**Kick-off: motorized variable vacuum capacitor**

Our RF matching networks for plasma tools need a variable vacuum capacitor with its own motor. The network's controller moves it until reflected power is least. We need 300 a year.

**Electrical**
- 100 to 1000 pF. The network is designed round this range.
- Steps of 0.5 pF or finer, the whole range in 5 s, and the setting kept with the power off.
- 9 kV peak in service and 15 kV peak at the acceptance test.
- 70 A rms at 13.56 MHz, continuous, in cabinet air of up to 50 °C.
- Either end may be at full RF voltage, while the motor and its lead are at ground. Keep at least 35 mm of air and 55 mm of surface path between live metal and the motor's metal.

**Room and mass**
- Within 130 mm diameter and 285 mm height, motor included.
- No more than 4 kg.

**What it connects to**
- Below: a flat conductor with six M4 screws on a 60 mm circle, reaching up to 8 mm into our part.
- Above: a strap clamp, 10 mm wide, for a 67 mm round.
- Driver: two-phase stepper, 24 V, 2 A a phase, with a lead that ends in a six-pin plug at 2.5 mm pitch.

**Life and service**
- One million sweeps over the whole range without loss of vacuum.
- Wearing parts of the drive must be replaceable without opening the vacuum.

**Cost**
- Factory cost of no more than 900 USD with the motor. At this volume, any dedicated tool has to earn its place.

Please come back with a layout, the main sizes and a check against each line above.

## Design

**What the brief turns into**

The hard targets are 1000 pF and 15 kV inside a 130 mm circle, with a motor that must stay at ground while the end it drives may be live. The mechanical loads come from air pressure on whatever seals the moving electrode, and from the motor stalling on a stop.

**Spirals rather than nested cylinders**

The electrodes must mesh and slide apart along the axis. Nested cylinders may turn freely, but this capacitance would need 29 of them, each of its own diameter. Two spirals of copper strip do the same work with one part used twice, half a turn apart. The cost aim decides for spirals. The price is that the moving one must not turn.

The strip is 0.5 mm thick with 29 half turns, starting at 11 mm radius. The gap is 0.75 mm after electropolishing, which gives 15 / 0.75 = 20 kV/mm at the acceptance test. There are 56 half-turn gaps of 28.2 mm mean radius, about 5.0 m in all, so each millimetre of overlap gives 8.85 × 5.0 / 0.75 = 59 pF. An overlap of 16.5 mm gives 974 pF. Stray and fringe fields should bring this to about 1050 pF, and leave about 71 pF with the electrodes apart.

A 1 mm gap would be easier to hold, but at this diameter gives only about 36 pF/mm and needs a 27 mm stroke. With the bellows lengthened in proportion, the unit grows to about 307 mm, past the 285 mm limit. A wider unit would shorten it again, but with more copper and mass.

**A bellows that seals, conducts and returns**

A sliding contact in vacuum would wear and shed particles. A stainless bellows seals the moving plate instead, and its copper coat carries the RF current. It is 66 mm outside and 48 mm inside, with 12 folds, and works between 62.2 and 45.7 mm. Three plies of 0.12 mm see a third of the bending stress of one 0.36 mm ply at the same stroke.

Air inside it pushes the electrode towards full mesh with π/4 × 57² × 0.101 = 260 N. With the bellows' own spring I allow 390 N at full lift. This load keeps the drive nut on one flank of its thread.

**Guiding from the air side**

The guide sits inside the bellows, in air, where it can be greased and replaced. A stainless sleeve of 24 mm on the pull rod runs in phosphor bronze over 34 mm at both ends of travel, with 0.02 mm play. The spiral's tip is 42 mm below the guide at full mesh, so it can move 0.01 + 42 × 0.02 / 34 = 0.035 mm to a side, about 5% of the gap. Guide and cap can be shifted 0.25 mm each way on the sealed body, to where capacitance is least. That is where the electrodes are centred.

The rod is brazed in, so if it ran in the guide itself, its wear would scrap the body. The sleeve has a 1 mm wall and slips over a 22 mm rod. It stands 0.1 mm above the rod's end, so the drive nut clamps it against the rod's foot and it adds no play in service.

With the nut off, air would drive the electrodes together. An M6 draw bolt, put through the nut into the rod's foot, then holds the rod 17 mm up, where the spirals are clear of each other. It pulls against a yoke 70 mm high on the upper ring. Once the loosened parts have been slid up the bolt, a slotted plate on the ring catches a neck in the bolt below them, and the yoke comes off to let them pass. Bolt, yoke and plate are tools for assembly and service.

**Screw, stops and stall**

An M8 × 1 screw moves 1 mm a turn, so one of 200 steps gives 59 / 200 = 0.3 pF. A ball screw of 2 mm lead would give 0.6 pF and run back under the air load. The M8 × 1 has a lead angle of 2.5° and locks itself.

With a friction coefficient of 0.15, lifting takes 390 × 3.68 × 0.216 = 310 N mm. A NEMA 23 stepper gives 900 N mm. The next frame down gives roughly half of that, which leaves little at speed.

If the motor stalls on a stop with a well-greased thread, the thrust is about 900 / (3.68 × 0.144) = 1700 N. The double-row angular contact bearing, 8 × 22 × 11 mm, has a static axial rating of about 3.4 kN. A 3 mm stainless retainer holds it against upward thrust. A 3 mm key pin keeps the nut from twisting the bellows.

**Keeping the motor at ground**

A motor beside the body would make the unit at least 115 + 56 = 171 mm wide, so it stands in line, on a PEEK tube. A PEEK coupling with crossed tongues turns the screw. It has 2 mm of end play below the motor's hub, so it passes no thrust to the motor. From the live screw's head to the motor hub is 42.2 mm. Five grooves bring the path along the coupling to 80 mm. The shortest surface path is up the tube's bore, from beside the retainer's screw heads to the motor's pilot: 63 mm.

**A copper and alumina shell**

Glass would not hold its shape at the silver-copper braze's 780 °C, so the envelope is alumina, 115 mm outside, with a 6 mm wall and 42 mm high. Copper shrinks more than alumina on cooling, so the copper cups end in lips faced down to 0.8 mm, which yield. Oxygen-free copper also serves for terminals, plates and spirals, since it conducts well and stands vacuum brazing. Brazing leaves it soft, so a 4 mm ring backs the upper cup's floor.

**Making 300 a year**

- Both cups are spun from 1.5 mm sheet on one mandrel, so their walls only open outwards. A deep-drawing tool would not pay.
- Terminals, rod, sleeve, guide, nut, cap, screw and hub are turned. The plates are turned, then a 60° spiral vee is milled for the strip's edge.
- The spirals are rolled from strip, in plain arcs of 11 mm radius and up.
- Standoff and coupling are turned from PEEK bar. This avoids a mould, and lets the tube have no draft.
- Retainer and backing ring are laser-cut from plate.
- The bellows is hydroformed, and the envelope pressed, fired and ground.
- Motor, bearing, pins and fasteners are bought in standard sizes, the bearing with grease for 150 °C.

**Order of assembly**

1. Braze the fixed end and the moving end separately, with an alloy that melts above 780 °C, and leak-test, polish and clean both.
2. Stack them with the envelope in a vacuum furnace. Wavy braze rings hold the lips open during pumping, then melt and seal, so there is no pump tube.
3. With the rod held up by the draw bolt, fit sleeve, guide, key pin and nut. Lower the rod until the nut rests on the guide, take the bolt out, fit the cap, and centre the electrodes by capacitance.
4. Fit the screw with its bearing and coupling, then the stop screws and retainer. Set the upper stop.
5. Fit the standoff, then the motor with its hub.

**Check against the brief**

- 100 to 1000 pF: estimated 71 to 1050 pF; to be tested. The stop at full mesh is fixed, so the 50 pF reserve must cover all tolerances. A mean gap 0.04 mm wider would use it up, so those of strip and groove must be summed before release; if they come to more, strip and stroke must grow.
- Steps of 0.5 pF: met, 0.3 pF.
- Range in 5 s: 16.5 turns, or 198 rev/min; to be tested under load.
- Setting kept without power: met, since the 2.5° lead angle is below the thread's friction angle, 5.7° even when well greased.
- 9 kV in service, 15 kV test: 20 kV/mm at 15 kV; to be tested.
- 70 A in 50 °C air: I estimate some 15 W of loss, mostly in the bellows, and a body below 125 °C; to be tested.
- Insulation to the motor: met, 42 mm of air (35 needed) and 63 mm of surface (55 needed).
- Size: met, 115 mm diameter (limit 130) and 257 mm high (limit 285).
- Mass: met, about 3.6 kg (limit 4).
- Connections: met. Both rings are 67 mm across with M4 threads on a 60 mm circle. The threads below are 8.5 mm deep, and the upper ring is 12 mm high for the clamp. The motor's socket takes the six-pin plug.
- One million sweeps: the bellows is estimated at 4 million; to be tested. It flexes beyond yield at full stroke, and against squirm has the usual safety factor of 2.25 with almost nothing to spare. Both sums must be redone with the maker's ply thickness and the steel's strength after brazing, before any release. Wear of the nut is also to be tested.
- Service without opening the vacuum: met. Nut, screw, bearing, guide and sleeve come off from the air side, while the draw bolt holds the rod up. The guide is then centred again by capacitance, as in step 3. A leaking body is scrapped.
- 900 USD: not costed. The shared spiral, the single cup mandrel, the PEEK parts from bar and the stock motor serve it, but whether it is met stays open until makers' quotes are in.

One more weak spot is the cap's four M3 screws, whose threads engage only 5.5 mm of soft copper. A stall on the lower stop loads each with 1700 / 4 = 425 N. They are tightened to 0.5 N m only, and our instructions set homing, on this stop, at 1 A a phase. That halves the load, and its 450 N mm or so is enough, since lowering takes 390 × 3.68 × 0.129 = 185 N mm. A stall at 2 A remains possible, so the threads' strength in soft copper at 125 °C has yet to be worked out for the full 425 N, and the design isn't released until it is.

design.py (build123d, millimetres) builds the pieces and their assembly, and ends with product, the parts list, where each made piece names the folder of its shop programs. Its other words: bodies: what moves as one, the first standing still; joins: how the copies of a body hold; joints: a tree, each at 0 in the pose drawn; stops: copies that meet at the end of a range; couples: gears, screws, belts and cables; springs: their two ends; order: each copy with the way it comes from, and how far; show: about six seconds of the product at work; part_of: the larger machine; yearly: how many are made in a year; spec: the ratings, loads, sizes and flows of such a product; fills: oil, gas, sand, potting or vacuum in a vessel, not drawn.

FILE: design.py
"""Motorized variable vacuum capacitor, 100 to 1000 pF, 15 kV test and 9 kV working (peak)."""
from math import radians, tan

from build123d import *


# Fits and fasteners
BRAZE, SLIP, RUN, EDGE = 0.06, 0.04, 0.04, 0.5  # play on the diameter of brazed, located and turning seats; edge break
TONGUE_PLAY, REGISTER_PLAY = 0.1, 0.25  # PEEK is cut less closely, and grows more when warm
M3, M3_CORE, M3_CLEAR, M3_PITCH = 3, 2.5, 3.4, 0.5
M4, M4_CORE, M4_CLEAR, M4_PITCH = 4, 3.3, 4.5, 0.7
M6, M6_PITCH = 6, 1
WASHER_T, WASHER_BORE, WASHER_D, SMALL_WASHER_D = 0.8, 4.3, 9, 8
SPRING_T, SPRING_BORE, SPRING_D, SPRING_GAP = 0.9, 4.1, 7.6, 0.5
M4_FLATS, M4_NUT_H, BASE_SCREW_L, MOTOR_SCREW_L = 7, 3.2, 14, 18
M3_HEAD, CAP_SCREW_L, M3_SPRING_T, M3_SPRING_BORE, M3_SPRING_D = 5.5, 12, 1, 3.1, 5.6
M3_SINK, NUT_SCREW_L, M3_DRILL, M3_TAP = 6.72, 10, 11, 9  # countersink to ISO 10642; depths of blind holes

# Vacuum envelope
ENVELOPE_D, ENVELOPE_H = 115, 42
ENVELOPE_BORE, ENVELOPE_EDGE = 103, 0.3
CUP_D, CUP_H, FLARE_FROM, FLARE, LIP_R, LIP_T = 104, 15.5, 7, 18, 1, 0.8
CUP_T = 1.5
FACED_D, FACED = 99.5, 0.2  # the seat in each cup's floor, parallel to its lip, keeps the electrodes upright
CUP_R = 0.5  # inside corner, which leaves the spun shoulder a little rounder
RING_D, RING_H, RING_PCD, RING_HOLES = 67, 12, 60, 6
RING_BORE, RING_DRILL, RING_TAP, WELL = 50, 10, 8.5, 12
SPIGOT_D, LOWER_WELL = 17, 8
NECK_D, NECK_H, NECK_R = 75, 20, 1
NECK_BORE, NECK_SEAT, NECK_ROOF = 69, 71, 3
BACKING_D, BACKING_T = 99, 4  # stiffens the upper cup, which leaves the furnace soft

# Electrodes: two like spirals, half a turn apart, give 59 pF for each mm of overlap: 1050 pF in mesh, 71 pF lifted
STRIP_T, STRIP_H, GAP, FIRST_R, HALF_TURNS, STRAIGHT = 0.5, 19.3, 0.75, 11, 29, 1
POLISH = 0.01  # electropolishing takes this off each face of the strip, and leaves the gap at size
TIP_GAP, STROKE = 1.5, 16.5
PLATE_D, FIXED_T, MOVING_T, PLATE_R = 96, 3.5, 3.5, 1
VEE, STRIP_SUNK = 60, 1.3  # the strip is wedged between both flanks of a vee, without play, and braze fills the rest
STEP, VEE_SLOPE = STRIP_T - 2 * POLISH + GAP, tan(radians(VEE / 2))
VEE_DEPTH = STRIP_SUNK + STRIP_T / 2 / VEE_SLOPE

# Bellows: by EJMA it lasts 4 million full strokes, and bears its 1 bar with the full margin against squirm
BELLOWS_D, BELLOWS_BORE, BELLOWS_FREE, FOLDS, PLIES, PLY = 66, 48, 57, 12, 3, 0.12
CUFF_H = 3  # each end is a plain cuff, brazed over a spigot of this height

# Guide: fitted cold, and shifted on the sealed body to where the capacitance is least, which centres the electrodes
ROD_D, ROD_BORE, ROD_FOOT, ROD_PLAY = 24, 12, 10, 0.02  # each guide is honed to its sleeve
SLEEVE_BORE, SLEEVE_PROUD = 22, 0.1  # the sleeve takes the wear; it stands proud of the rod, so that the nut clamps it
GUIDE_D, GUIDE_L, BARREL_L, GUIDE_FLANGE, COLLAR_H, SHIFT = 29, 44.5, 17, 2, 1.3, 0.25
NUT_ROOM, NUT_SUNK, VENT_D, VENT_Z = 33, 10.5, 3, 7  # the drive lies low, far from the motor
KEY_D, KEY_HOLE, KEY_L, KEY_AT, KEY_SEAT, KEYWAY_W = 3, 3.05, 30, 14.5, 4, 3.1

# Screw drive: air pressure pulls the nut down onto one flank, and the thread locks itself.
# Thread, sleeve and key pin are greased for life with PFPE grease; the screw dips into a store of it in the rod's bore.
NUT_D, NUT_T, NUT_L, NUT_PCD = 32, 4, 12, 17
SCREW_D, LEAD, SCREW_L, RELIEF_D, RELIEF_W = 8, 1, 50, 6.5, 1.5  # M8 x 1
# Double-row angular contact bearing 30/8 on an m5 journal: it bears 3.4 kN either way, twice a stall on the stops
BEARING_D, BEARING_W, INNER_RING_D, JOURNAL_D, SEAL_SUNK = 22, 11, 12.5, 8.009, 0.3
M8_FLATS, M8_NUT_H, RETAINER_T = 13, 4, 3
CAP_D, CAP_H, CAP_ROOF, CAP_MOUTH, CAP_RECESS, FOOT_D, FOOT_T, FOOT_PCD = 36, 24, 14, 19, 1.5, 49, 3.5, 42
STOP_PCD, STOP_L = 28.5, 12  # the stop screws lie under the retainer, out of the field, and are set through it
ROOF_BORE, FOOT_HOLE = CAP_D + 2 * SHIFT, M3 + 2 * SHIFT

# Oldham coupling: it passes no thrust, and keeps 42 mm of air and 80 mm of creepage between the live screw and the motor
COUPLING_D, SLOT_W, END_PLAY, LEAD_IN = 18, 4, 2, 1
HEAD_H, HEAD_SLOT, SHOULDER_D, SHOULDER_H, RIM_R = 9, 6, 12, 1, 1  # rims are rounded against corona
TONGUE_L, CROSS_D, CROSS_L, CROSS_Z, CROSS_GRIP = 5.5, 2, 16, 2.5, 0.04  # a spring pin keeps the insulator on the screw
EYE_W, EYE_L = 2.2, 3.2  # the insulator slides 0.6 each way on that pin
HUB_H, HUB_SLOT, SET_Z, SET_L, SHAFT_ROOM = 17, 8, 12, 6, 8
SHED_ROOT, SHED_W, SHED_PITCH, SHEDS = 10, 4, 6.5, 5

# Standoff; its top face is NEMA 23
TUBE_D, STANDOFF_H, BASE_D, BASE_T, TOP_D, TOP_T, ROOT_R = 47, 85, 70, 5, 75, 5, 1
TUBE_BORE, REGISTER_H = 38.2, 2

# Motor
FRAME, HOLE_SQUARE, MOTOR_HOLE, FLANGE_T, FLANGE_R = 56.4, 47.14, 4.5, 5, 4
FRONT_H, STATOR_H, REAR_H, FLAT_W, FLUTE_R, RIB_R = 12, 32.5, 10, 36, 4, 3
NOTCH_AT, NOTCH_W, NOTCH_DEPTH, NOTCH_H = -14.5, 7, 7, 3.5
SOCKET_OUT, SOCKET_W, SOCKET_H, SOCKET_WALL, LID_T = 11.5, 28, 17, 1, 1
HEADER_W, HEADER_L, HEADER_H, PINS, PIN_PITCH, PIN_W = 7, 24, 8, 6, 2.5, 0.6
PILOT_D, PILOT_H, SHAFT_D, SHAFT_L, SHAFT_FLAT, FLAT_L = 38.1, 1.6, 6.35, 20.6, 0.55, 15

# Heights over the mounting face, at most capacitance
Z_ENVELOPE = RING_H + CUP_H
Z_NECK = Z_ENVELOPE + ENVELOPE_H + CUP_H
Z_STANDOFF = Z_NECK + NECK_H + RING_H
Z_TOP = Z_STANDOFF + STANDOFF_H
Z_MOTOR = Z_TOP + WASHER_T  # the motor stands on four washers
Z_FIXED = RING_H + CUP_T - FACED + FIXED_T
Z_MOVING = Z_FIXED + STRIP_H - STRIP_SUNK + TIP_GAP
Z_BELLOWS = Z_MOVING + MOVING_T
Z_ROOF = Z_NECK + NECK_H - NECK_ROOF
Z_WELL = Z_STANDOFF - WELL
Z_NUT = Z_WELL - NUT_SUNK
Z_FOOT = Z_WELL + GUIDE_FLANGE
Z_CAP = Z_FOOT + CAP_H
Z_INSULATOR = Z_CAP + HEAD_H
Z_HUB = Z_MOTOR - SHAFT_L  # hub and shaft are stood flush on a flat while the set screw is tightened
Z_REAR = Z_MOTOR + FRONT_H + STATOR_H
Z_SOCKET = Z_REAR + REAR_H - LID_T - SOCKET_H
Z_SLEEVE = Z_BELLOWS + CUFF_H + EDGE  # clear of the braze round the rod's foot
BELLOWS_L, ROD_L, INSULATOR_L = Z_ROOF - Z_BELLOWS, Z_NUT - Z_BELLOWS - SLEEVE_PROUD, Z_HUB - Z_INSULATOR - END_PLAY
SLEEVE_L = Z_NUT - Z_SLEEVE

ON_BASE = (Align.CENTER, Align.CENTER, Align.MIN)
CUT = Mode.SUBTRACT


def disc(d, z0, z1, mode=Mode.ADD):
    """A round step or bore on the axis of the piece being built."""
    with Locations((0, 0, z0)):
        Cylinder(d / 2, z1 - z0, align=ON_BASE, mode=mode)


def rims(piece, *places):
    """The circular edges at these (diameter, height)."""
    return [e for e in piece.edges().filter_by(GeomType.CIRCLE)
            if any(abs(2 * e.radius - d) < 0.01 and abs(e.arc_center.Z - z) < 0.01 for d, z in places)]


def circle_of(pcd, count, start=0):
    return PolarLocations(pcd / 2, count, start)


def motor_holes():
    return GridLocations(HOLE_SQUARE, HOLE_SQUARE, 2, 2)


def across(z):
    """The plane of a hole that crosses the axis along y, at this height."""
    return Plane.XZ.shift_origin((0, 0, z))


def half_turns(first_r):
    """Start, crest and end of each half turn of a two-centre spiral, anticlockwise and outward."""
    for k in range(HALF_TURNS):
        side, r = (-1) ** k, first_r + k * STEP
        yield [(side * (x - STEP / 2), side * (y + STRAIGHT / 2)) for x, y in ((r, 0), (0, r), (-r, 0))]


def spiral_line(first_r, tail):
    """The spiral with a straight tail at each end, and these two ends."""
    arcs = list(half_turns(first_r))
    with BuildLine() as line:
        ends = [Line((x, y - tail), (x, y)) @ 0 for x, y in (arcs[0][0], arcs[-1][2])]
        for arc in arcs:
            ThreePointArc(*arc)
        for before, after in zip(arcs, arcs[1:]):
            Line(before[2], after[0])
    return line.wire(), ends


def spiral_vee(way):
    """The groove that seats a spiral, its root above (1) or below (-1) the plate's face."""
    path, ends = spiral_line(FIRST_R, 2 * STRAIGHT)
    half, root = VEE_DEPTH * VEE_SLOPE, (0, way * VEE_DEPTH)
    with BuildPart() as p:
        with BuildSketch(Plane(ends[0], (1, 0, 0), (0, -1, 0))):
            Polygon((-half, 0), root, (half, 0), align=None)
        sweep(path=path)
        for end in ends:
            with BuildSketch(Plane(end, (1, 0, 0), (0, -1, 0))):
                Polygon((-half, 0), root, (0, 0), align=None)
            revolve(axis=Axis(end, (0, 0, 1)), revolution_arc=180)
    return p.part


def make_lower_terminal():
    top = Z_FIXED + EDGE
    with BuildPart() as p:
        disc(RING_D, 0, RING_H)
        disc(SPIGOT_D - BRAZE, RING_H, top)
        disc(RING_BORE, 0, LOWER_WELL, CUT)
        chamfer(rims(p, (RING_D, 0), (RING_BORE, 0), (SPIGOT_D - BRAZE, top)), EDGE)
        with circle_of(RING_PCD, RING_HOLES):  # mounting face, 6 x M4
            disc(M4_CORE, 0, RING_DRILL, CUT)
            disc(M4, 0, RING_TAP, CUT)
    return p.part


def cup_line(depth, hole, rim):
    """A cup's section from hole to rim, this far under its outer face: floor, wall, flare and lip."""
    wall, knee, lip = CUP_D / 2 - depth, FLARE_FROM + depth * tan(radians(FLARE / 2)), CUP_H - LIP_T + depth
    corners = [(wall, depth), (wall, knee), (wall + (lip - knee) * tan(radians(FLARE)), lip)]
    with BuildLine() as line:
        Polyline((hole / 2, depth), *corners, (rim / 2, lip))
        for at, r in zip(corners, (CUP_R + CUP_T - depth, CUP_H + depth, LIP_R + depth)):
            fillet(line.vertices().sort_by_distance(at)[0], r)
    return line.wire()


def cup(hole, seat):
    sides = [cup_line(depth, hole, ENVELOPE_D) for depth in (0, CUP_T)]
    with BuildPart() as p:
        with BuildSketch(Plane.XZ):
            with BuildLine():
                add(sides)
                for end in (0, -1):
                    Line(*[side.vertices().sort_by(Axis.X)[end] for side in sides])
            make_face()
        revolve()
        split(bisect_by=Plane.XY.offset(CUP_H), keep=Keep.BOTTOM)  # faced thin, the lip yields to the ceramic
        disc(FACED_D, seat, seat + FACED, CUT)
    return p.part


def make_lower_cup():
    return cup(SPIGOT_D, CUP_T - FACED)


def make_upper_cup():
    return cup(NECK_SEAT, 0)


def make_envelope(stock=0):
    with BuildPart() as p:
        disc(ENVELOPE_D, -stock, ENVELOPE_H + stock)
        disc(ENVELOPE_BORE, -stock, ENVELOPE_H + stock, CUT)
        chamfer(p.edges().filter_by(GeomType.CIRCLE), ENVELOPE_EDGE + stock)
    return p.part


def make_upper_terminal():
    foot, top, roof = -CUP_T - BACKING_T, NECK_H + RING_H, NECK_H - NECK_ROOF
    with BuildPart() as p:
        disc(NECK_SEAT - BRAZE, foot, -FACED)
        disc(NECK_D + 2 * (NECK_R + FACED), -FACED, FACED)  # the coved foot that blends into the cup
        disc(NECK_D, 0, NECK_H)
        disc(RING_D, NECK_H, top)
        disc(NECK_BORE, foot, roof, CUT)
        disc(BELLOWS_BORE - BRAZE, roof - CUFF_H, roof)
        disc(RING_BORE, top - WELL, top, CUT)
        disc(ROOF_BORE, 0, top, CUT)
        fillet(rims(p, (NECK_D, FACED), (NECK_D, NECK_H)), NECK_R)
        chamfer(rims(p, (RING_D, top), (RING_BORE, top), (BELLOWS_BORE - BRAZE, roof - CUFF_H)), EDGE)
        with circle_of(RING_PCD, RING_HOLES):
            disc(M4_CORE, top - RING_DRILL, top, CUT)
            disc(M4, top - RING_TAP, top, CUT)
        with circle_of(FOOT_PCD, 4, 45):  # these open into the air side of the bellows
            disc(M3, 0, top, CUT)
    return p.part


def make_backing_ring():
    return make_ring(NECK_SEAT, BACKING_D, BACKING_T)


def make_spiral_electrode():
    sides, ends = zip(*[spiral_line(FIRST_R + side * STRIP_T / 2, STRAIGHT) for side in (-1, 1)])
    with BuildPart() as p:
        with BuildSketch():
            with BuildLine():
                add(sides)
                for a, b in zip(*ends):
                    Line(a, b)
            make_face()
        extrude(amount=STRIP_H, dir=(0, 0, 1))
    return p.part


def make_fixed_plate():
    with BuildPart() as p:
        disc(PLATE_D, -FIXED_T, 0)
        disc(SPIGOT_D, -FIXED_T, 0, CUT)
        fillet(rims(p, (PLATE_D, 0)), PLATE_R)
        add(spiral_vee(-1), mode=CUT)
    return p.part


def make_moving_plate():
    top = MOVING_T + CUFF_H
    with BuildPart() as p:
        disc(PLATE_D, 0, MOVING_T)
        disc(BELLOWS_BORE - BRAZE, MOVING_T, top)
        disc(ROD_D, MOVING_T, top, CUT)
        fillet(rims(p, (PLATE_D, 0), (PLATE_D, MOVING_T)), PLATE_R)
        chamfer(rims(p, (BELLOWS_BORE - BRAZE, top)), EDGE)
        add(spiral_vee(1), mode=CUT)
    return p.part


def make_bellows():
    with BuildPart() as p:  # the room that its folds and cuffs take
        disc(BELLOWS_D, 0, BELLOWS_L)
        disc(BELLOWS_BORE, 0, BELLOWS_L, CUT)
    return p.part


def make_guide():
    top = GUIDE_FLANGE + COLLAR_H
    with BuildPart() as p:
        disc(GUIDE_D, -GUIDE_L, -BARREL_L)
        disc(CAP_D - SLIP, -BARREL_L, top)
        disc(FOOT_D, 0, GUIDE_FLANGE)
        disc(ROD_D, -GUIDE_L, top, CUT)
        disc(NUT_ROOM, -NUT_SUNK, top, CUT)
        chamfer(rims(p, (GUIDE_D, -GUIDE_L), (ROD_D, -GUIDE_L)), EDGE)
        with circle_of(FOOT_PCD, 4, 45):
            disc(FOOT_HOLE, 0, GUIDE_FLANGE, CUT)
        with Locations((0, KEY_AT, -NUT_SUNK)):
            disc(KEY_HOLE, -KEY_SEAT, 0, CUT)
        with BuildSketch(across(-VENT_Z)):  # the bellows breathes through guide and cap
            Circle(VENT_D / 2)
        extrude(amount=CAP_D, mode=CUT)
    return p.part


def make_pull_rod():
    with BuildPart() as p:
        disc(ROD_D - ROD_PLAY, 0, Z_SLEEVE - Z_BELLOWS)
        disc(SLEEVE_BORE - ROD_PLAY, Z_SLEEVE - Z_BELLOWS, ROD_L)
        disc(ROD_BORE, ROD_FOOT, ROD_L, CUT)
        disc(M6, 0, ROD_FOOT, CUT)  # a draw bolt here holds the electrode up against the air whenever the nut is off
        chamfer(rims(p, (ROD_D - ROD_PLAY, 0), (SLEEVE_BORE - ROD_PLAY, ROD_L), (ROD_BORE, ROD_L)), EDGE)
        with circle_of(NUT_PCD, 2):
            disc(M3_CORE, ROD_L - M3_DRILL, ROD_L, CUT)
            disc(M3, ROD_L - M3_TAP, ROD_L, CUT)
    return p.part


def make_rod_sleeve():
    with BuildPart() as p:
        disc(ROD_D - ROD_PLAY, 0, SLEEVE_L)
        disc(SLEEVE_BORE, 0, SLEEVE_L, CUT)
        chamfer(rims(p, (ROD_D - ROD_PLAY, SLEEVE_L), (SLEEVE_BORE, 0)), EDGE / 2)
    return p.part


def make_drive_nut():
    with BuildPart() as p:
        disc(ROD_BORE - SLIP, -NUT_L, 0)
        disc(NUT_D, 0, NUT_T)
        disc(SCREW_D, -NUT_L, NUT_T, CUT)
        chamfer(rims(p, (ROD_BORE - SLIP, -NUT_L)), EDGE)
        with Locations((0, 0, NUT_T)), circle_of(NUT_PCD, 2):
            CounterSinkHole(M3_CLEAR / 2, M3_SINK / 2, counter_sink_angle=90)
        with BuildSketch():  # the keyway runs on the key pin, and guards the bellows against twisting
            SlotCenterPoint((0, NUT_D / 2), (0, KEY_AT - EDGE), KEYWAY_W)
        extrude(amount=NUT_T, mode=CUT)
    return p.part


def make_bearing_cap():
    roof = CAP_H - CAP_ROOF
    with BuildPart() as p:
        disc(FOOT_D, 0, FOOT_T)
        disc(CAP_D, FOOT_T, CAP_H)
        disc(CAP_D, 0, CAP_RECESS, CUT)  # centres it on the guide
        disc(NUT_ROOM, 0, roof, CUT)
        disc(CAP_MOUTH, 0, CAP_H, CUT)
        disc(BEARING_D, CAP_H - BEARING_W, CAP_H, CUT)  # H7 seat of a 30/8 bearing
        chamfer(rims(p, (CAP_D, CAP_H), (BEARING_D, CAP_H), (FOOT_D, 0)), EDGE)
        chamfer(rims(p, (CAP_D, 0)), EDGE / 2)
        with circle_of(FOOT_PCD, 4, 45):
            disc(FOOT_HOLE, 0, FOOT_T, CUT)
        with circle_of(STOP_PCD, 2):
            disc(M4, roof, CAP_H, CUT)
        with circle_of(STOP_PCD, 4, 45):
            disc(M3_CORE, CAP_H - M3_DRILL, CAP_H, CUT)
            disc(M3, CAP_H - M3_TAP, CAP_H, CUT)
        with Locations((0, KEY_AT, roof)):
            disc(KEY_HOLE, 0, KEY_SEAT, CUT)
        with BuildSketch(across(VENT_Z)):
            Circle(VENT_D / 2)
        extrude(amount=CAP_D, mode=CUT)
    return p.part


def make_bearing_retainer():
    with BuildPart() as p:
        disc(CAP_D, 0, RETAINER_T)
        disc(CAP_MOUTH, 0, RETAINER_T, CUT)
        with Locations(*circle_of(STOP_PCD, 2), *circle_of(STOP_PCD, 4, 45)):
            disc(M3_CLEAR, 0, RETAINER_T, CUT)
    return p.part


def make_lead_screw():
    with BuildPart() as p:
        disc(SCREW_D, -SCREW_L, -BEARING_W)
        disc(RELIEF_D, -BEARING_W, RELIEF_W - BEARING_W)
        disc(JOURNAL_D, RELIEF_W - BEARING_W, 0)
        disc(SHOULDER_D, 0, SHOULDER_H)
        disc(COUPLING_D, SHOULDER_H, HEAD_H)
        chamfer(rims(p, (SCREW_D, -SCREW_L)), LEAD)
        fillet(rims(p, (COUPLING_D, HEAD_H)), RIM_R)
        with Locations((0, 0, HEAD_H - HEAD_SLOT)):
            Box(2 * COUPLING_D, SLOT_W, HEAD_SLOT, align=ON_BASE, mode=CUT)
        with BuildSketch(across(HEAD_H - CROSS_Z)):
            Circle(CROSS_D / 2)
        extrude(amount=COUPLING_D, both=True, mode=CUT)
    return p.part


def make_coupling_insulator():
    with BuildPart() as p:
        disc(COUPLING_D, 0, INSULATOR_L)
        with Locations((0, 0, -TONGUE_L)):
            Box(2 * COUPLING_D, SLOT_W - TONGUE_PLAY, TONGUE_L, align=ON_BASE)
        with Locations((0, 0, INSULATOR_L)):
            Box(SLOT_W - TONGUE_PLAY, 2 * COUPLING_D, HUB_SLOT, align=ON_BASE)
        chamfer(p.edges().filter_by(Axis.Y).group_by(Axis.Z)[-1], LEAD_IN)  # with the hub's, it finds the slot blind from 2 mm aside
        disc(COUPLING_D, -TONGUE_L, INSULATOR_L + HUB_SLOT, Mode.INTERSECT)
        with Locations((0, 0, INSULATOR_L + HUB_SLOT)):
            CounterSinkHole(SHAFT_ROOM / 2, SHAFT_ROOM / 2 + LEAD_IN, HUB_SLOT, 90)
        with BuildSketch(across(-CROSS_Z)):
            SlotOverall(EYE_L, EYE_W)
        extrude(amount=SLOT_W, both=True, mode=CUT)
        for z in shed_heights():
            disc(COUPLING_D, z, z + SHED_W, CUT)
            disc(SHED_ROOT, z, z + SHED_W)
    return p.part


def shed_heights():
    """The lower flanks of the grooves that lengthen the insulator's creepage path."""
    return [(INSULATOR_L - SHED_W) / 2 + (k - (SHEDS - 1) / 2) * SHED_PITCH for k in range(SHEDS)]


def make_motor_hub():
    with BuildPart() as p:
        disc(COUPLING_D, 0, HUB_H)
        disc(SHAFT_D, 0, HUB_H, CUT)
        chamfer(rims(p, (COUPLING_D, HUB_H)), EDGE)
        fillet(rims(p, (COUPLING_D, 0)), RIM_R)
        with BuildSketch(across(0)):
            Rectangle(SLOT_W, 2 * HUB_SLOT)
            RegularPolygon(SLOT_W / 2 + LEAD_IN, 4)
        extrude(amount=COUPLING_D, both=True, mode=CUT)
        with Locations(Location((0, 0, SET_Z), (0, 90, 0))):
            disc(M4, 0, COUPLING_D, CUT)
    return p.part


def make_standoff():
    with BuildPart() as p:
        disc(RING_BORE - REGISTER_PLAY, -REGISTER_H, 0)
        disc(BASE_D, 0, BASE_T)
        disc(TUBE_D, BASE_T, STANDOFF_H - TOP_T)
        disc(TOP_D, STANDOFF_H - TOP_T, STANDOFF_H)
        disc(TUBE_BORE, -REGISTER_H, STANDOFF_H, CUT)
        fillet(rims(p, (TUBE_D, BASE_T), (TUBE_D, STANDOFF_H - TOP_T)), ROOT_R)
        chamfer(rims(p, (RING_BORE - REGISTER_PLAY, -REGISTER_H), (TUBE_BORE, -REGISTER_H)), EDGE)
        with circle_of(RING_PCD, RING_HOLES):
            disc(M4_CLEAR, 0, BASE_T, CUT)
        with motor_holes():
            disc(M4_CLEAR, STANDOFF_H - TOP_T, STANDOFF_H, CUT)
    return p.part


def motor_section():
    """The motor's square, its corners fluted for the mounting screws."""
    with BuildSketch() as s:
        Rectangle(FRAME, FLAT_W)
        Rectangle(FLAT_W, FRAME)
        fillet(s.vertices().sort_by_distance((0, 0))[:4], FLUTE_R)
        fillet(s.vertices().sort_by_distance((0, 0))[-8:], RIB_R)
    return s.sketch


def make_motor_front():
    with BuildPart() as p:
        with BuildSketch():
            RectangleRounded(FRAME, FRAME, FLANGE_R)
        extrude(amount=FLANGE_T)
        extrude(motor_section(), FRONT_H)
        disc(PILOT_D, -PILOT_H, 0)
        disc(SHAFT_D + RUN, -PILOT_H, FRONT_H, CUT)
        with motor_holes():
            disc(MOTOR_HOLE, 0, FLANGE_T, CUT)
        with circle_of(FRAME - NOTCH_DEPTH, 4), Locations((0, NOTCH_AT)):  # the tie screws' tips, in their notches
            Box(NOTCH_DEPTH, NOTCH_W, NOTCH_H, align=ON_BASE, mode=CUT)
            disc(M3, NOTCH_H / 3, NOTCH_H)
    return p.part


def make_motor_stator():
    with BuildPart() as p:
        extrude(motor_section(), STATOR_H)
        disc(SHAFT_D + RUN, 0, STATOR_H, CUT)
    return p.part


def make_motor_rear():
    with BuildPart() as p:
        extrude(motor_section(), REAR_H)
        with Locations(((FRAME + SOCKET_OUT) / 2, 0, REAR_H - LID_T)):
            Box(SOCKET_OUT, SOCKET_W, LID_T, align=ON_BASE)
    return p.part


def make_motor_socket():
    with BuildPart() as p:
        Box(SOCKET_OUT, SOCKET_W, SOCKET_H, align=ON_BASE)
        fillet(p.edges().filter_by(Axis.Z).group_by(Axis.X)[-1], SOCKET_WALL)
        Box(SOCKET_OUT - 2 * SOCKET_WALL, SOCKET_W - 2 * SOCKET_WALL, HEADER_H, align=ON_BASE, mode=CUT)
    return p.part


def make_motor_header():
    with BuildPart() as p:
        Box(HEADER_W, HEADER_L, HEADER_H, align=ON_BASE)
        Box(HEADER_W - SOCKET_WALL, HEADER_L - SOCKET_WALL, HEADER_H - SOCKET_WALL, align=ON_BASE, mode=CUT)
        with Locations((0, 0, SOCKET_WALL)), GridLocations(0, PIN_PITCH, 1, PINS):
            Box(PIN_W, PIN_W, HEADER_H - SOCKET_WALL, align=ON_BASE)
    return p.part


def make_motor_shaft():
    with BuildPart() as p:
        disc(SHAFT_D - 0.01, -SHAFT_L, FRONT_H + STATOR_H - EDGE)
        with Locations((SHAFT_D / 2, 0, -SHAFT_L)):
            Box(2 * SHAFT_FLAT, SHAFT_D, FLAT_L, align=ON_BASE, mode=CUT)
    return p.part


def make_ring(bore, d, height):
    with BuildPart() as p:
        disc(d, 0, height)
        disc(bore, 0, height, CUT)
    return p.part


def make_bearing_outer_ring():
    with BuildPart() as p:  # with its balls and seals
        add(make_ring(INNER_RING_D + RUN, BEARING_D, BEARING_W))
        for z in (0, BEARING_W - SEAL_SUNK):
            disc(CAP_MOUTH, z, z + SEAL_SUNK, CUT)
    return p.part


def make_split_ring(bore, d, height, gap):
    with BuildPart() as p:
        add(make_ring(bore, d, height))
        with Locations((d / 2, 0)):
            Box(d, gap, height, align=ON_BASE, mode=CUT)
    return p.part


def make_pan_screw(length, head_d=8, head_h=3.1, cross=(4.4, 1, 2)):
    with BuildPart() as p:
        disc(M4, -length, 0)
        disc(head_d, 0, head_h)
        fillet(rims(p, (head_d, head_h)), head_h / 2)
        with Locations((0, 0, head_h - cross[2])), PolarLocations(0, 2, angular_range=180):
            Box(*cross, align=ON_BASE, mode=CUT)
    return p.part


def make_socket_screw(d, length, head_d=0):
    """A cap screw, or without a head a set screw."""
    with BuildPart() as p:
        disc(d, -length, 0)
        chamfer(rims(p, (d, -length)), d / 8)
        if head_d:
            disc(head_d, 0, d)
        with BuildSketch(p.faces().sort_by(Axis.Z)[-1]):
            RegularPolygon((head_d or d) / 4, 6, major_radius=False)
        extrude(amount=-d / 2, mode=CUT)
    return p.part


def make_nut_screw():
    with BuildPart() as p:
        disc(M3, -NUT_SCREW_L, 0)
        Cone(M3 / 2, M3_SINK / 2, (M3_SINK - M3) / 2, align=(Align.CENTER, Align.CENTER, Align.MAX))
        with BuildSketch():
            RegularPolygon(M3 / 3, 6, major_radius=False)
        extrude(amount=-M3 / 2, mode=CUT)
    return p.part


def make_hex_nut(d, flats, height):
    with BuildPart() as p:
        with BuildSketch():
            RegularPolygon(flats / 2, 6, major_radius=False)
            Circle(d / 2, mode=CUT)
        extrude(amount=height)
    return p.part


def make_key_pin():
    with BuildPart() as p:
        disc(KEY_D, 0, KEY_L)
    return p.part


def level(z, turn=0):
    return Location((0, 0, z), turn)


if __name__ == "__main__":
    spiral, spring_washer = make_spiral_electrode(), make_split_ring(SPRING_BORE, SPRING_D, SPRING_T, SPRING_GAP)
    washer, small_washer = make_ring(WASHER_BORE, WASHER_D, WASHER_T), make_ring(WASHER_BORE, SMALL_WASHER_D, WASHER_T)
    cap_screw, stop_screw = make_socket_screw(M3, CAP_SCREW_L, M3_HEAD), make_socket_screw(M4, STOP_L)
    cap_washer = make_split_ring(M3_SPRING_BORE, M3_SPRING_D, M3_SPRING_T, SPRING_GAP)
    cap_seats = [level(z) * at for z, pcd in ((Z_FOOT + FOOT_T, FOOT_PCD), (Z_CAP + RETAINER_T, STOP_PCD)) for at in circle_of(pcd, 4, 45)]
    cross_pin = make_split_ring(0.6 * CROSS_D, CROSS_D + CROSS_GRIP, CROSS_L, SPRING_GAP / 2)
    base_screw, motor_screw = make_pan_screw(BASE_SCREW_L), make_pan_screw(MOTOR_SCREW_L)
    ring, stops, corners = list(circle_of(RING_PCD, RING_HOLES)), list(circle_of(STOP_PCD, 2)), list(motor_holes())
    z_base, z_flange, z_under = Z_STANDOFF + BASE_T, Z_MOTOR + FLANGE_T, Z_TOP - TOP_T - WASHER_T
    assembly = Compound(children=[
        level(0) * make_lower_terminal(),  # Lower terminal-1
        level(RING_H) * make_lower_cup(),  # Lower cup-1
        level(Z_FIXED) * make_fixed_plate(),  # Fixed plate-1
        level(Z_FIXED - STRIP_SUNK) * spiral,  # Spiral electrode-1
        level(Z_FIXED + TIP_GAP, 180) * spiral,  # Spiral electrode-2
        level(Z_MOVING, 180) * make_moving_plate(),  # Moving plate-1
        level(Z_BELLOWS) * make_pull_rod(),  # Pull rod-1
        level(Z_SLEEVE) * make_rod_sleeve(),  # Rod sleeve-1
        level(Z_BELLOWS) * make_bellows(),  # Bellows-1
        level(Z_ENVELOPE) * make_envelope(),  # Envelope-1
        Location((0, 0, Z_NECK), (180, 0, 0)) * make_upper_cup(),  # Upper cup-1
        level(Z_NECK) * make_upper_terminal(),  # Upper terminal-1
        level(Z_NECK - CUP_T - BACKING_T) * make_backing_ring(),  # Backing ring-1
        level(Z_WELL) * make_guide(),  # Guide-1
        Location((0, KEY_AT, Z_NUT - KEY_SEAT)) * make_key_pin(),  # Key pin-1
        level(Z_NUT) * make_drive_nut(),  # Drive nut-1
        *[level(Z_NUT + NUT_T) * at * make_nut_screw() for at in circle_of(NUT_PCD, 2)],  # Nut screw
        level(Z_FOOT) * make_bearing_cap(),  # Bearing cap-1
        level(Z_CAP) * make_bearing_retainer(),  # Bearing retainer-1
        *[at * cap_washer for at in cap_seats],  # Cap lock washer
        *[level(M3_SPRING_T) * at * cap_screw for at in cap_seats],  # Cap screw
        level(Z_CAP - BEARING_W) * make_bearing_outer_ring(),  # Bearing outer ring-1
        level(Z_CAP - BEARING_W) * make_ring(SCREW_D, INNER_RING_D, BEARING_W),  # Bearing inner ring-1
        level(Z_CAP) * make_lead_screw(),  # Lead screw-1
        level(Z_CAP - BEARING_W - M8_NUT_H) * make_hex_nut(SCREW_D, M8_FLATS, M8_NUT_H),  # Bearing nut-1
        *[level(Z_NUT + NUT_T + STROKE + STOP_L) * at * stop_screw for at in stops],  # Stop screw
        level(Z_INSULATOR) * make_coupling_insulator(),  # Coupling insulator-1
        Location((0, CROSS_L / 2, Z_INSULATOR - CROSS_Z), (90, 0, 0)) * cross_pin,  # Cross pin-1
        level(Z_HUB) * make_motor_hub(),  # Motor hub-1
        Location((SHAFT_D / 2 - SHAFT_FLAT + SET_L, 0, Z_HUB + SET_Z), (0, 90, 0)) * make_socket_screw(M4, SET_L),  # Set screw-1
        level(Z_STANDOFF) * make_standoff(),  # Standoff-1
        *[level(z_base) * at * washer for at in ring],  # Washer
        *[level(z_base + WASHER_T) * at * spring_washer for at in ring],  # Lock washer
        *[level(z_base + WASHER_T + SPRING_T) * at * base_screw for at in ring],  # Base screw
        level(Z_MOTOR) * make_motor_front(),  # Motor front-1
        level(Z_MOTOR + FRONT_H) * make_motor_stator(),  # Motor stator-1
        level(Z_REAR) * make_motor_rear(),  # Motor rear-1
        Location(((FRAME + SOCKET_OUT) / 2, 0, Z_SOCKET)) * make_motor_socket(),  # Motor socket-1
        Location(((FRAME + HEADER_W) / 2 + SOCKET_WALL, 0, Z_SOCKET)) * make_motor_header(),  # Motor header-1
        level(Z_MOTOR) * make_motor_shaft(),  # Motor shaft-1
        *[level(z) * at * small_washer for z in (Z_TOP, z_under) for at in corners],  # Small washer
        *[level(z) * at * spring_washer for z in (z_flange, z_under - SPRING_T) for at in corners],  # Lock washer
        *[level(z_flange + SPRING_T) * at * motor_screw for at in corners],  # Motor screw
        *[level(z_under - SPRING_T - M4_NUT_H) * at * make_hex_nut(M4, M4_FLATS, M4_NUT_H) for at in corners],  # Motor nut
    ])


def copies(name, first, last):
    return [f"{name}-{k}" for k in range(first, last + 1)]


def put(*names, way=(0, 0, 1), travel=30):
    return {"put": list(names), "from": list(way), "travel": travel}


def cap_screws(first, last):
    """Tightened to 0.5 N m, which the upper terminal's soft copper bears."""
    return [put(*copies(name, first, last), travel=60) for name in ("Cap lock washer", "Cap screw")]


def made(folder, material, finish, **more):
    return {"folder": folder, "material": material, "finish": finish, **more}


def lead_thread(male, z0, z1):
    return [{"male": male, "d": SCREW_D, "pitch": LEAD, "from": [0, 0, z0], "to": [0, 0, z1]}]


COPPER, SILVERED, BEIGE = "copper OFHC", "#b0a48e metallic silver", "#c9bfa2 plastic"
MOTOR = "stepper motor NEMA 23 x 54, 1.8 deg, 24 V 2 A 12 W, 0.9 Nm, with 6-pin socket"  # one unit
BEARING = "double-row angular contact ball bearing 30/8-2Z, 8 x 22 x 11, C0 2.6 kN, steel cage, PFPE grease, for 150 C"
MOTOR_PARTS = ["Motor front-1", "Motor stator-1", "Motor rear-1", "Motor socket-1", "Motor header-1", "Motor shaft-1"]
BELOW, TURNS = (0, 0, -1), 360 * STROKE / LEAD
AIR_LOAD = 390  # N at most: air pressure and the bellows' spring, at least capacitance
MOTOR_TORQUE = 900  # N mm; lifting takes 310

product = {
    "name": "Motorized variable vacuum capacitor",
    "yearly": 300,
    "part_of": "RF matching network",
    "pieces": {
        "Lower terminal": made("lower_terminal", COPPER, SILVERED),
        "Lower cup": made("lower_cup", COPPER, SILVERED),
        "Upper cup": made("upper_cup", COPPER, SILVERED),
        "Upper terminal": made("upper_terminal", COPPER, SILVERED),
        "Envelope": made("envelope", "ceramic Al2O3", "white ceramic"),
        "Backing ring": made("backing_ring", COPPER, "copper"),
        "Fixed plate": made("fixed_plate", COPPER, "copper"),
        "Moving plate": made("moving_plate", COPPER, "copper"),
        "Spiral electrode": made("spiral", COPPER, "copper"),
        "Bellows": made("bellows", "stainless steel 316L", "copper"),
        "Guide": made("guide", "phosphor bronze", "bronze"),
        "Pull rod": made("pull_rod", "stainless steel 304L", "stainless steel"),
        "Rod sleeve": made("rod_sleeve", "stainless steel 303", "stainless steel"),
        "Drive nut": made("drive_nut", "bronze CuSn12", "bronze", threads=lead_thread(False, -NUT_L, NUT_T)),
        "Lead screw": made("lead_screw", "stainless steel 303", "stainless steel", threads=lead_thread(True, -SCREW_L, -BEARING_W)),
        "Bearing cap": made("bearing_cap", "aluminium 6061-T6", "aluminium"),
        "Bearing retainer": made("bearing_retainer", "stainless steel 304", "stainless steel"),
        "Coupling insulator": made("coupling_insulator", "PEEK", BEIGE),
        "Motor hub": made("motor_hub", "stainless steel 303", "stainless steel"),
        "Standoff": made("standoff", "PEEK", BEIGE),
        "Motor front": {"bought": MOTOR, "finish": "aluminium", "material": "aluminium", "grams": 70},
        "Motor stator": {"bought": MOTOR, "finish": "black paint", "material": "steel", "grams": 550},  # with the rotor's mass
        "Motor rear": {"bought": MOTOR, "finish": "aluminium", "material": "aluminium", "grams": 55},
        "Motor socket": {"bought": MOTOR, "finish": "dark grey plastic", "material": "PA6", "grams": 4},
        "Motor header": {"bought": MOTOR, "finish": "white plastic", "material": "PA6", "grams": 1},
        "Motor shaft": {"bought": MOTOR, "finish": "steel", "material": "steel", "grams": 16},
        "Bearing outer ring": {"bought": BEARING, "finish": "steel", "material": "steel", "grams": 14},
        "Bearing inner ring": {"bought": BEARING, "finish": "steel", "material": "steel", "grams": 6},
        "Bearing nut": {"bought": "ISO4035 M8x1", "finish": "zinc steel"},
        "Key pin": {"bought": "ISO2338 3x30", "finish": "stainless steel"},
        "Cross pin": {"bought": "spring pin ISO 8752 2 x 16", "finish": "stainless steel", "material": "stainless steel", "grams": 0.25},
        "Cap screw": {"bought": "ISO4762 M3x12", "finish": "stainless steel"},
        "Nut screw": {"bought": "ISO10642 M3x10", "finish": "stainless steel"},
        "Stop screw": {"bought": "ISO4026 M4x12", "finish": "stainless steel"},
        "Set screw": {"bought": "ISO4026 M4x6", "finish": "stainless steel"},
        "Cap lock washer": {"bought": "lock washer DIN 7980 M3", "finish": "stainless steel", "material": "stainless steel", "grams": 0.12},
        "Washer": {"bought": "ISO7089 M4", "finish": "brass"},
        "Small washer": {"bought": "small round washer JIS B 1256 M4", "finish": "brass", "material": "brass", "grams": 0.24},
        "Lock washer": {"bought": "lock washer DIN 127 M4", "finish": "brass", "material": "phosphor bronze", "grams": 0.2},
        "Base screw": {"bought": "ISO7045 M4x14", "finish": "brass"},
        "Motor screw": {"bought": "ISO7045 M4x18", "finish": "brass"},
        "Motor nut": {"bought": "ISO4032 M4", "finish": "brass"},
    },
    "bodies": {
        "housing": ["Lower terminal-1"],
        "electrode": ["Spiral electrode-2", "Moving plate-1", "Pull rod-1", "Rod sleeve-1", "Drive nut-1", *copies("Nut screw", 1, 2)],
        # the insulator floats in its two slots, with 1.4 degrees of play, less than a motor step
        "spindle": ["Lead screw-1", "Bearing inner ring-1", "Bearing nut-1", "Coupling insulator-1", "Cross pin-1",
                    "Motor hub-1", "Set screw-1", "Motor shaft-1"],
    },
    "joins": [  # braze foil and wire are not drawn
        ["Lower cup-1", "Lower terminal-1", "braze"], ["Fixed plate-1", "Lower cup-1", "braze"], ["Fixed plate-1", "Lower terminal-1", "braze"],
        ["Spiral electrode-1", "Fixed plate-1", "braze"], ["Spiral electrode-2", "Moving plate-1", "braze"], ["Pull rod-1", "Moving plate-1", "braze"],
        ["Envelope-1", "Lower cup-1", "braze"], ["Upper cup-1", "Envelope-1", "braze"], ["Upper terminal-1", "Upper cup-1", "braze"],
        ["Bellows-1", "Upper terminal-1", "braze"],  # its lower cuff is brazed likewise, to the moving plate in the other body
        ["Backing ring-1", "Upper cup-1", "braze"], ["Backing ring-1", "Upper terminal-1", "braze"],
        ["Bearing inner ring-1", "Lead screw-1", "press"],  # and clamped by the bearing nut
        ["Cross pin-1", "Lead screw-1", "press"],
        ["Bearing nut-1", "Lead screw-1", "glue"], ["Set screw-1", "Motor hub-1", "glue"],  # thread locker, here and below
        *[[screw, "Pull rod-1", "glue"] for screw in copies("Nut screw", 1, 2)],
        *[[screw, "Bearing cap-1", "glue"] for screw in copies("Stop screw", 1, 2)],
    ],
    "joints": [
        {"name": "tune", "type": "hinge", "on": "housing", "moves": "spindle", "at": [0, 0, Z_CAP], "axis": [0, 0, -1], "range": [0, TURNS]},
        {"name": "lift", "type": "slide", "on": "housing", "moves": "electrode", "at": [0, 0, Z_WELL], "axis": [0, 0, 1], "range": [0, STROKE]},
    ],
    "couples": [{"follows": "lift", "drive": "tune", "ratio": LEAD / 360, "between": ["Drive nut-1", "Lead screw-1"]}],
    "stops": [{"joint": "lift", "at": 0, "between": ["Drive nut-1", "Guide-1"]}, {"joint": "lift", "at": STROKE, "between": ["Drive nut-1", "Stop screw-1"]}],
    # brazed at both ends; the air in the bellows, not its own spring, returns the electrode
    "springs": [{"copy": "Bellows-1", "from": ["housing", [0, 0, Z_ROOF]], "to": ["electrode", [0, 0, Z_BELLOWS]]}],
    "fills": [{"in": "Envelope-1", "of": "vacuum", "litres": 0.37}],
    "order": [
        # Both ends are brazed first, with a higher-melting alloy, then leak-tested and cleaned. A weighted comb, grooved like the
        # plates, holds each spiral's free edge and presses it into its vee. Through both furnace runs a split mandrel in the upper
        # terminal centres and clocks the rod, and holds it lifted to the bellows' free length, so that both cuffs stay seated.
        {"group": "vacuum body", "steps": [
            {"group": "fixed end", "steps": [{"put": ["Lower terminal-1"]}, put("Lower cup-1"), put("Fixed plate-1"), put("Spiral electrode-1")]},
            {"group": "moving end", "steps": [
                {"put": ["Upper terminal-1"]}, put("Upper cup-1", way=BELOW), put("Backing ring-1", way=BELOW), put("Bellows-1", way=BELOW, travel=40),
                put("Moving plate-1", way=BELOW), put("Spiral electrode-2", way=BELOW), put("Pull rod-1", travel=80)]},
            # Sealing run: a fixture centres the cups and sets the spirals half a turn apart. Wavy braze rings keep the lips off
            # the ceramic while the vacuum furnace pumps and bakes the body out, then melt and shut it: it needs no pump tube.
            {"put": ["@fixed end"]}, put("Envelope-1"), put("@moving end", travel=60)]},
        {"put": ["@vacuum body"]},
        # The draw bolt holds the electrode up until the nut is on.
        put("Rod sleeve-1", travel=80), put("Guide-1", travel=60), put("Key pin-1"), put("Drive nut-1", travel=40), put(*copies("Nut screw", 1, 2), travel=40),
        put("Bearing cap-1"), *cap_screws(1, 4),
        {"group": "screw", "steps": [{"put": ["Lead screw-1"]}, put("Bearing inner ring-1", "Bearing outer ring-1", way=BELOW, travel=55),
                                     put("Bearing nut-1", way=BELOW, travel=50), put("Coupling insulator-1"), put("Cross pin-1", way=(0, 1, 0))]},
        put("@screw", travel=55), put(*copies("Stop screw", 1, 2)), put("Bearing retainer-1", travel=65), *cap_screws(5, 8),
        put("Standoff-1", travel=80),
        *[{"put": [f"{name}-{k}"], "path": [[0, 0, 20], list(at.position)]}
          for k, at in enumerate(circle_of(RING_PCD, RING_HOLES), 1) for name in ("Washer", "Lock washer", "Base screw")],
        {"group": "motor", "steps": [{"put": MOTOR_PARTS}, put("Motor hub-1", way=BELOW), put("Set screw-1", way=(1, 0, 0))]},
        put(*copies("Small washer", 1, 4)), put("@motor"), put(*copies("Lock washer", 7, 10), travel=60), put(*copies("Motor screw", 1, 4), travel=70),
        *[{"put": [f"{name}-{first + k}"], "path": [[0, 0, -15], list(at.position)]}
          for k, at in enumerate(motor_holes()) for name, first in (("Small washer", 5), ("Lock washer", 11), ("Motor nut", 1))],
    ],
    "show": [{"move": {"tune": TURNS}, "seconds": 3, "steady": True}, {"move": {"tune": 0}, "seconds": 3, "steady": True}],
    "spec": {
        "size": [ENVELOPE_D, ENVELOPE_D, Z_REAR + REAR_H], "grams": 3600, "mbar": 1e-6,
        "range_c": [0, 125], "ambient_c": [0, 50],  # the vacuum body under RF load; the air round the motor
        "volts": 24, "watts": 12,  # the motor's, from the network's own driver and lead
        "picofarads": [100, 1000], "peak_kv": {"test": 15, "working": 9},
        "vacuum": ["Envelope-1", "Lower cup-1", "Upper cup-1", "Lower terminal-1", "Upper terminal-1", "Bellows-1",
                   "Backing ring-1", "Fixed plate-1", "Moving plate-1", *copies("Spiral electrode", 1, 2)],
        "mates": [["Standoff-1", "NEMA 23 mount", [0, 0, Z_TOP], [0, 0, 1]], ["Lower terminal-1", f"PCD {RING_PCD}", [0, 0, 0], [0, 0, -1]],
                  ["Upper terminal-1", f"PCD {RING_PCD}", [0, 0, Z_STANDOFF], [0, 0, 1]]],  # takes the standoff; the RF strap clamps round the ring
        "work": [{"drive": "tune", "by": "motor", "out": "lift", "travel": STROKE, "newtons": AIR_LOAD, "rated": MOTOR_TORQUE}],
        "loads": [{"on": "Moving plate-1", "newtons": AIR_LOAD, "way": [0, 0, -1], "at": [0, 0, Z_BELLOWS]}],
    },
}
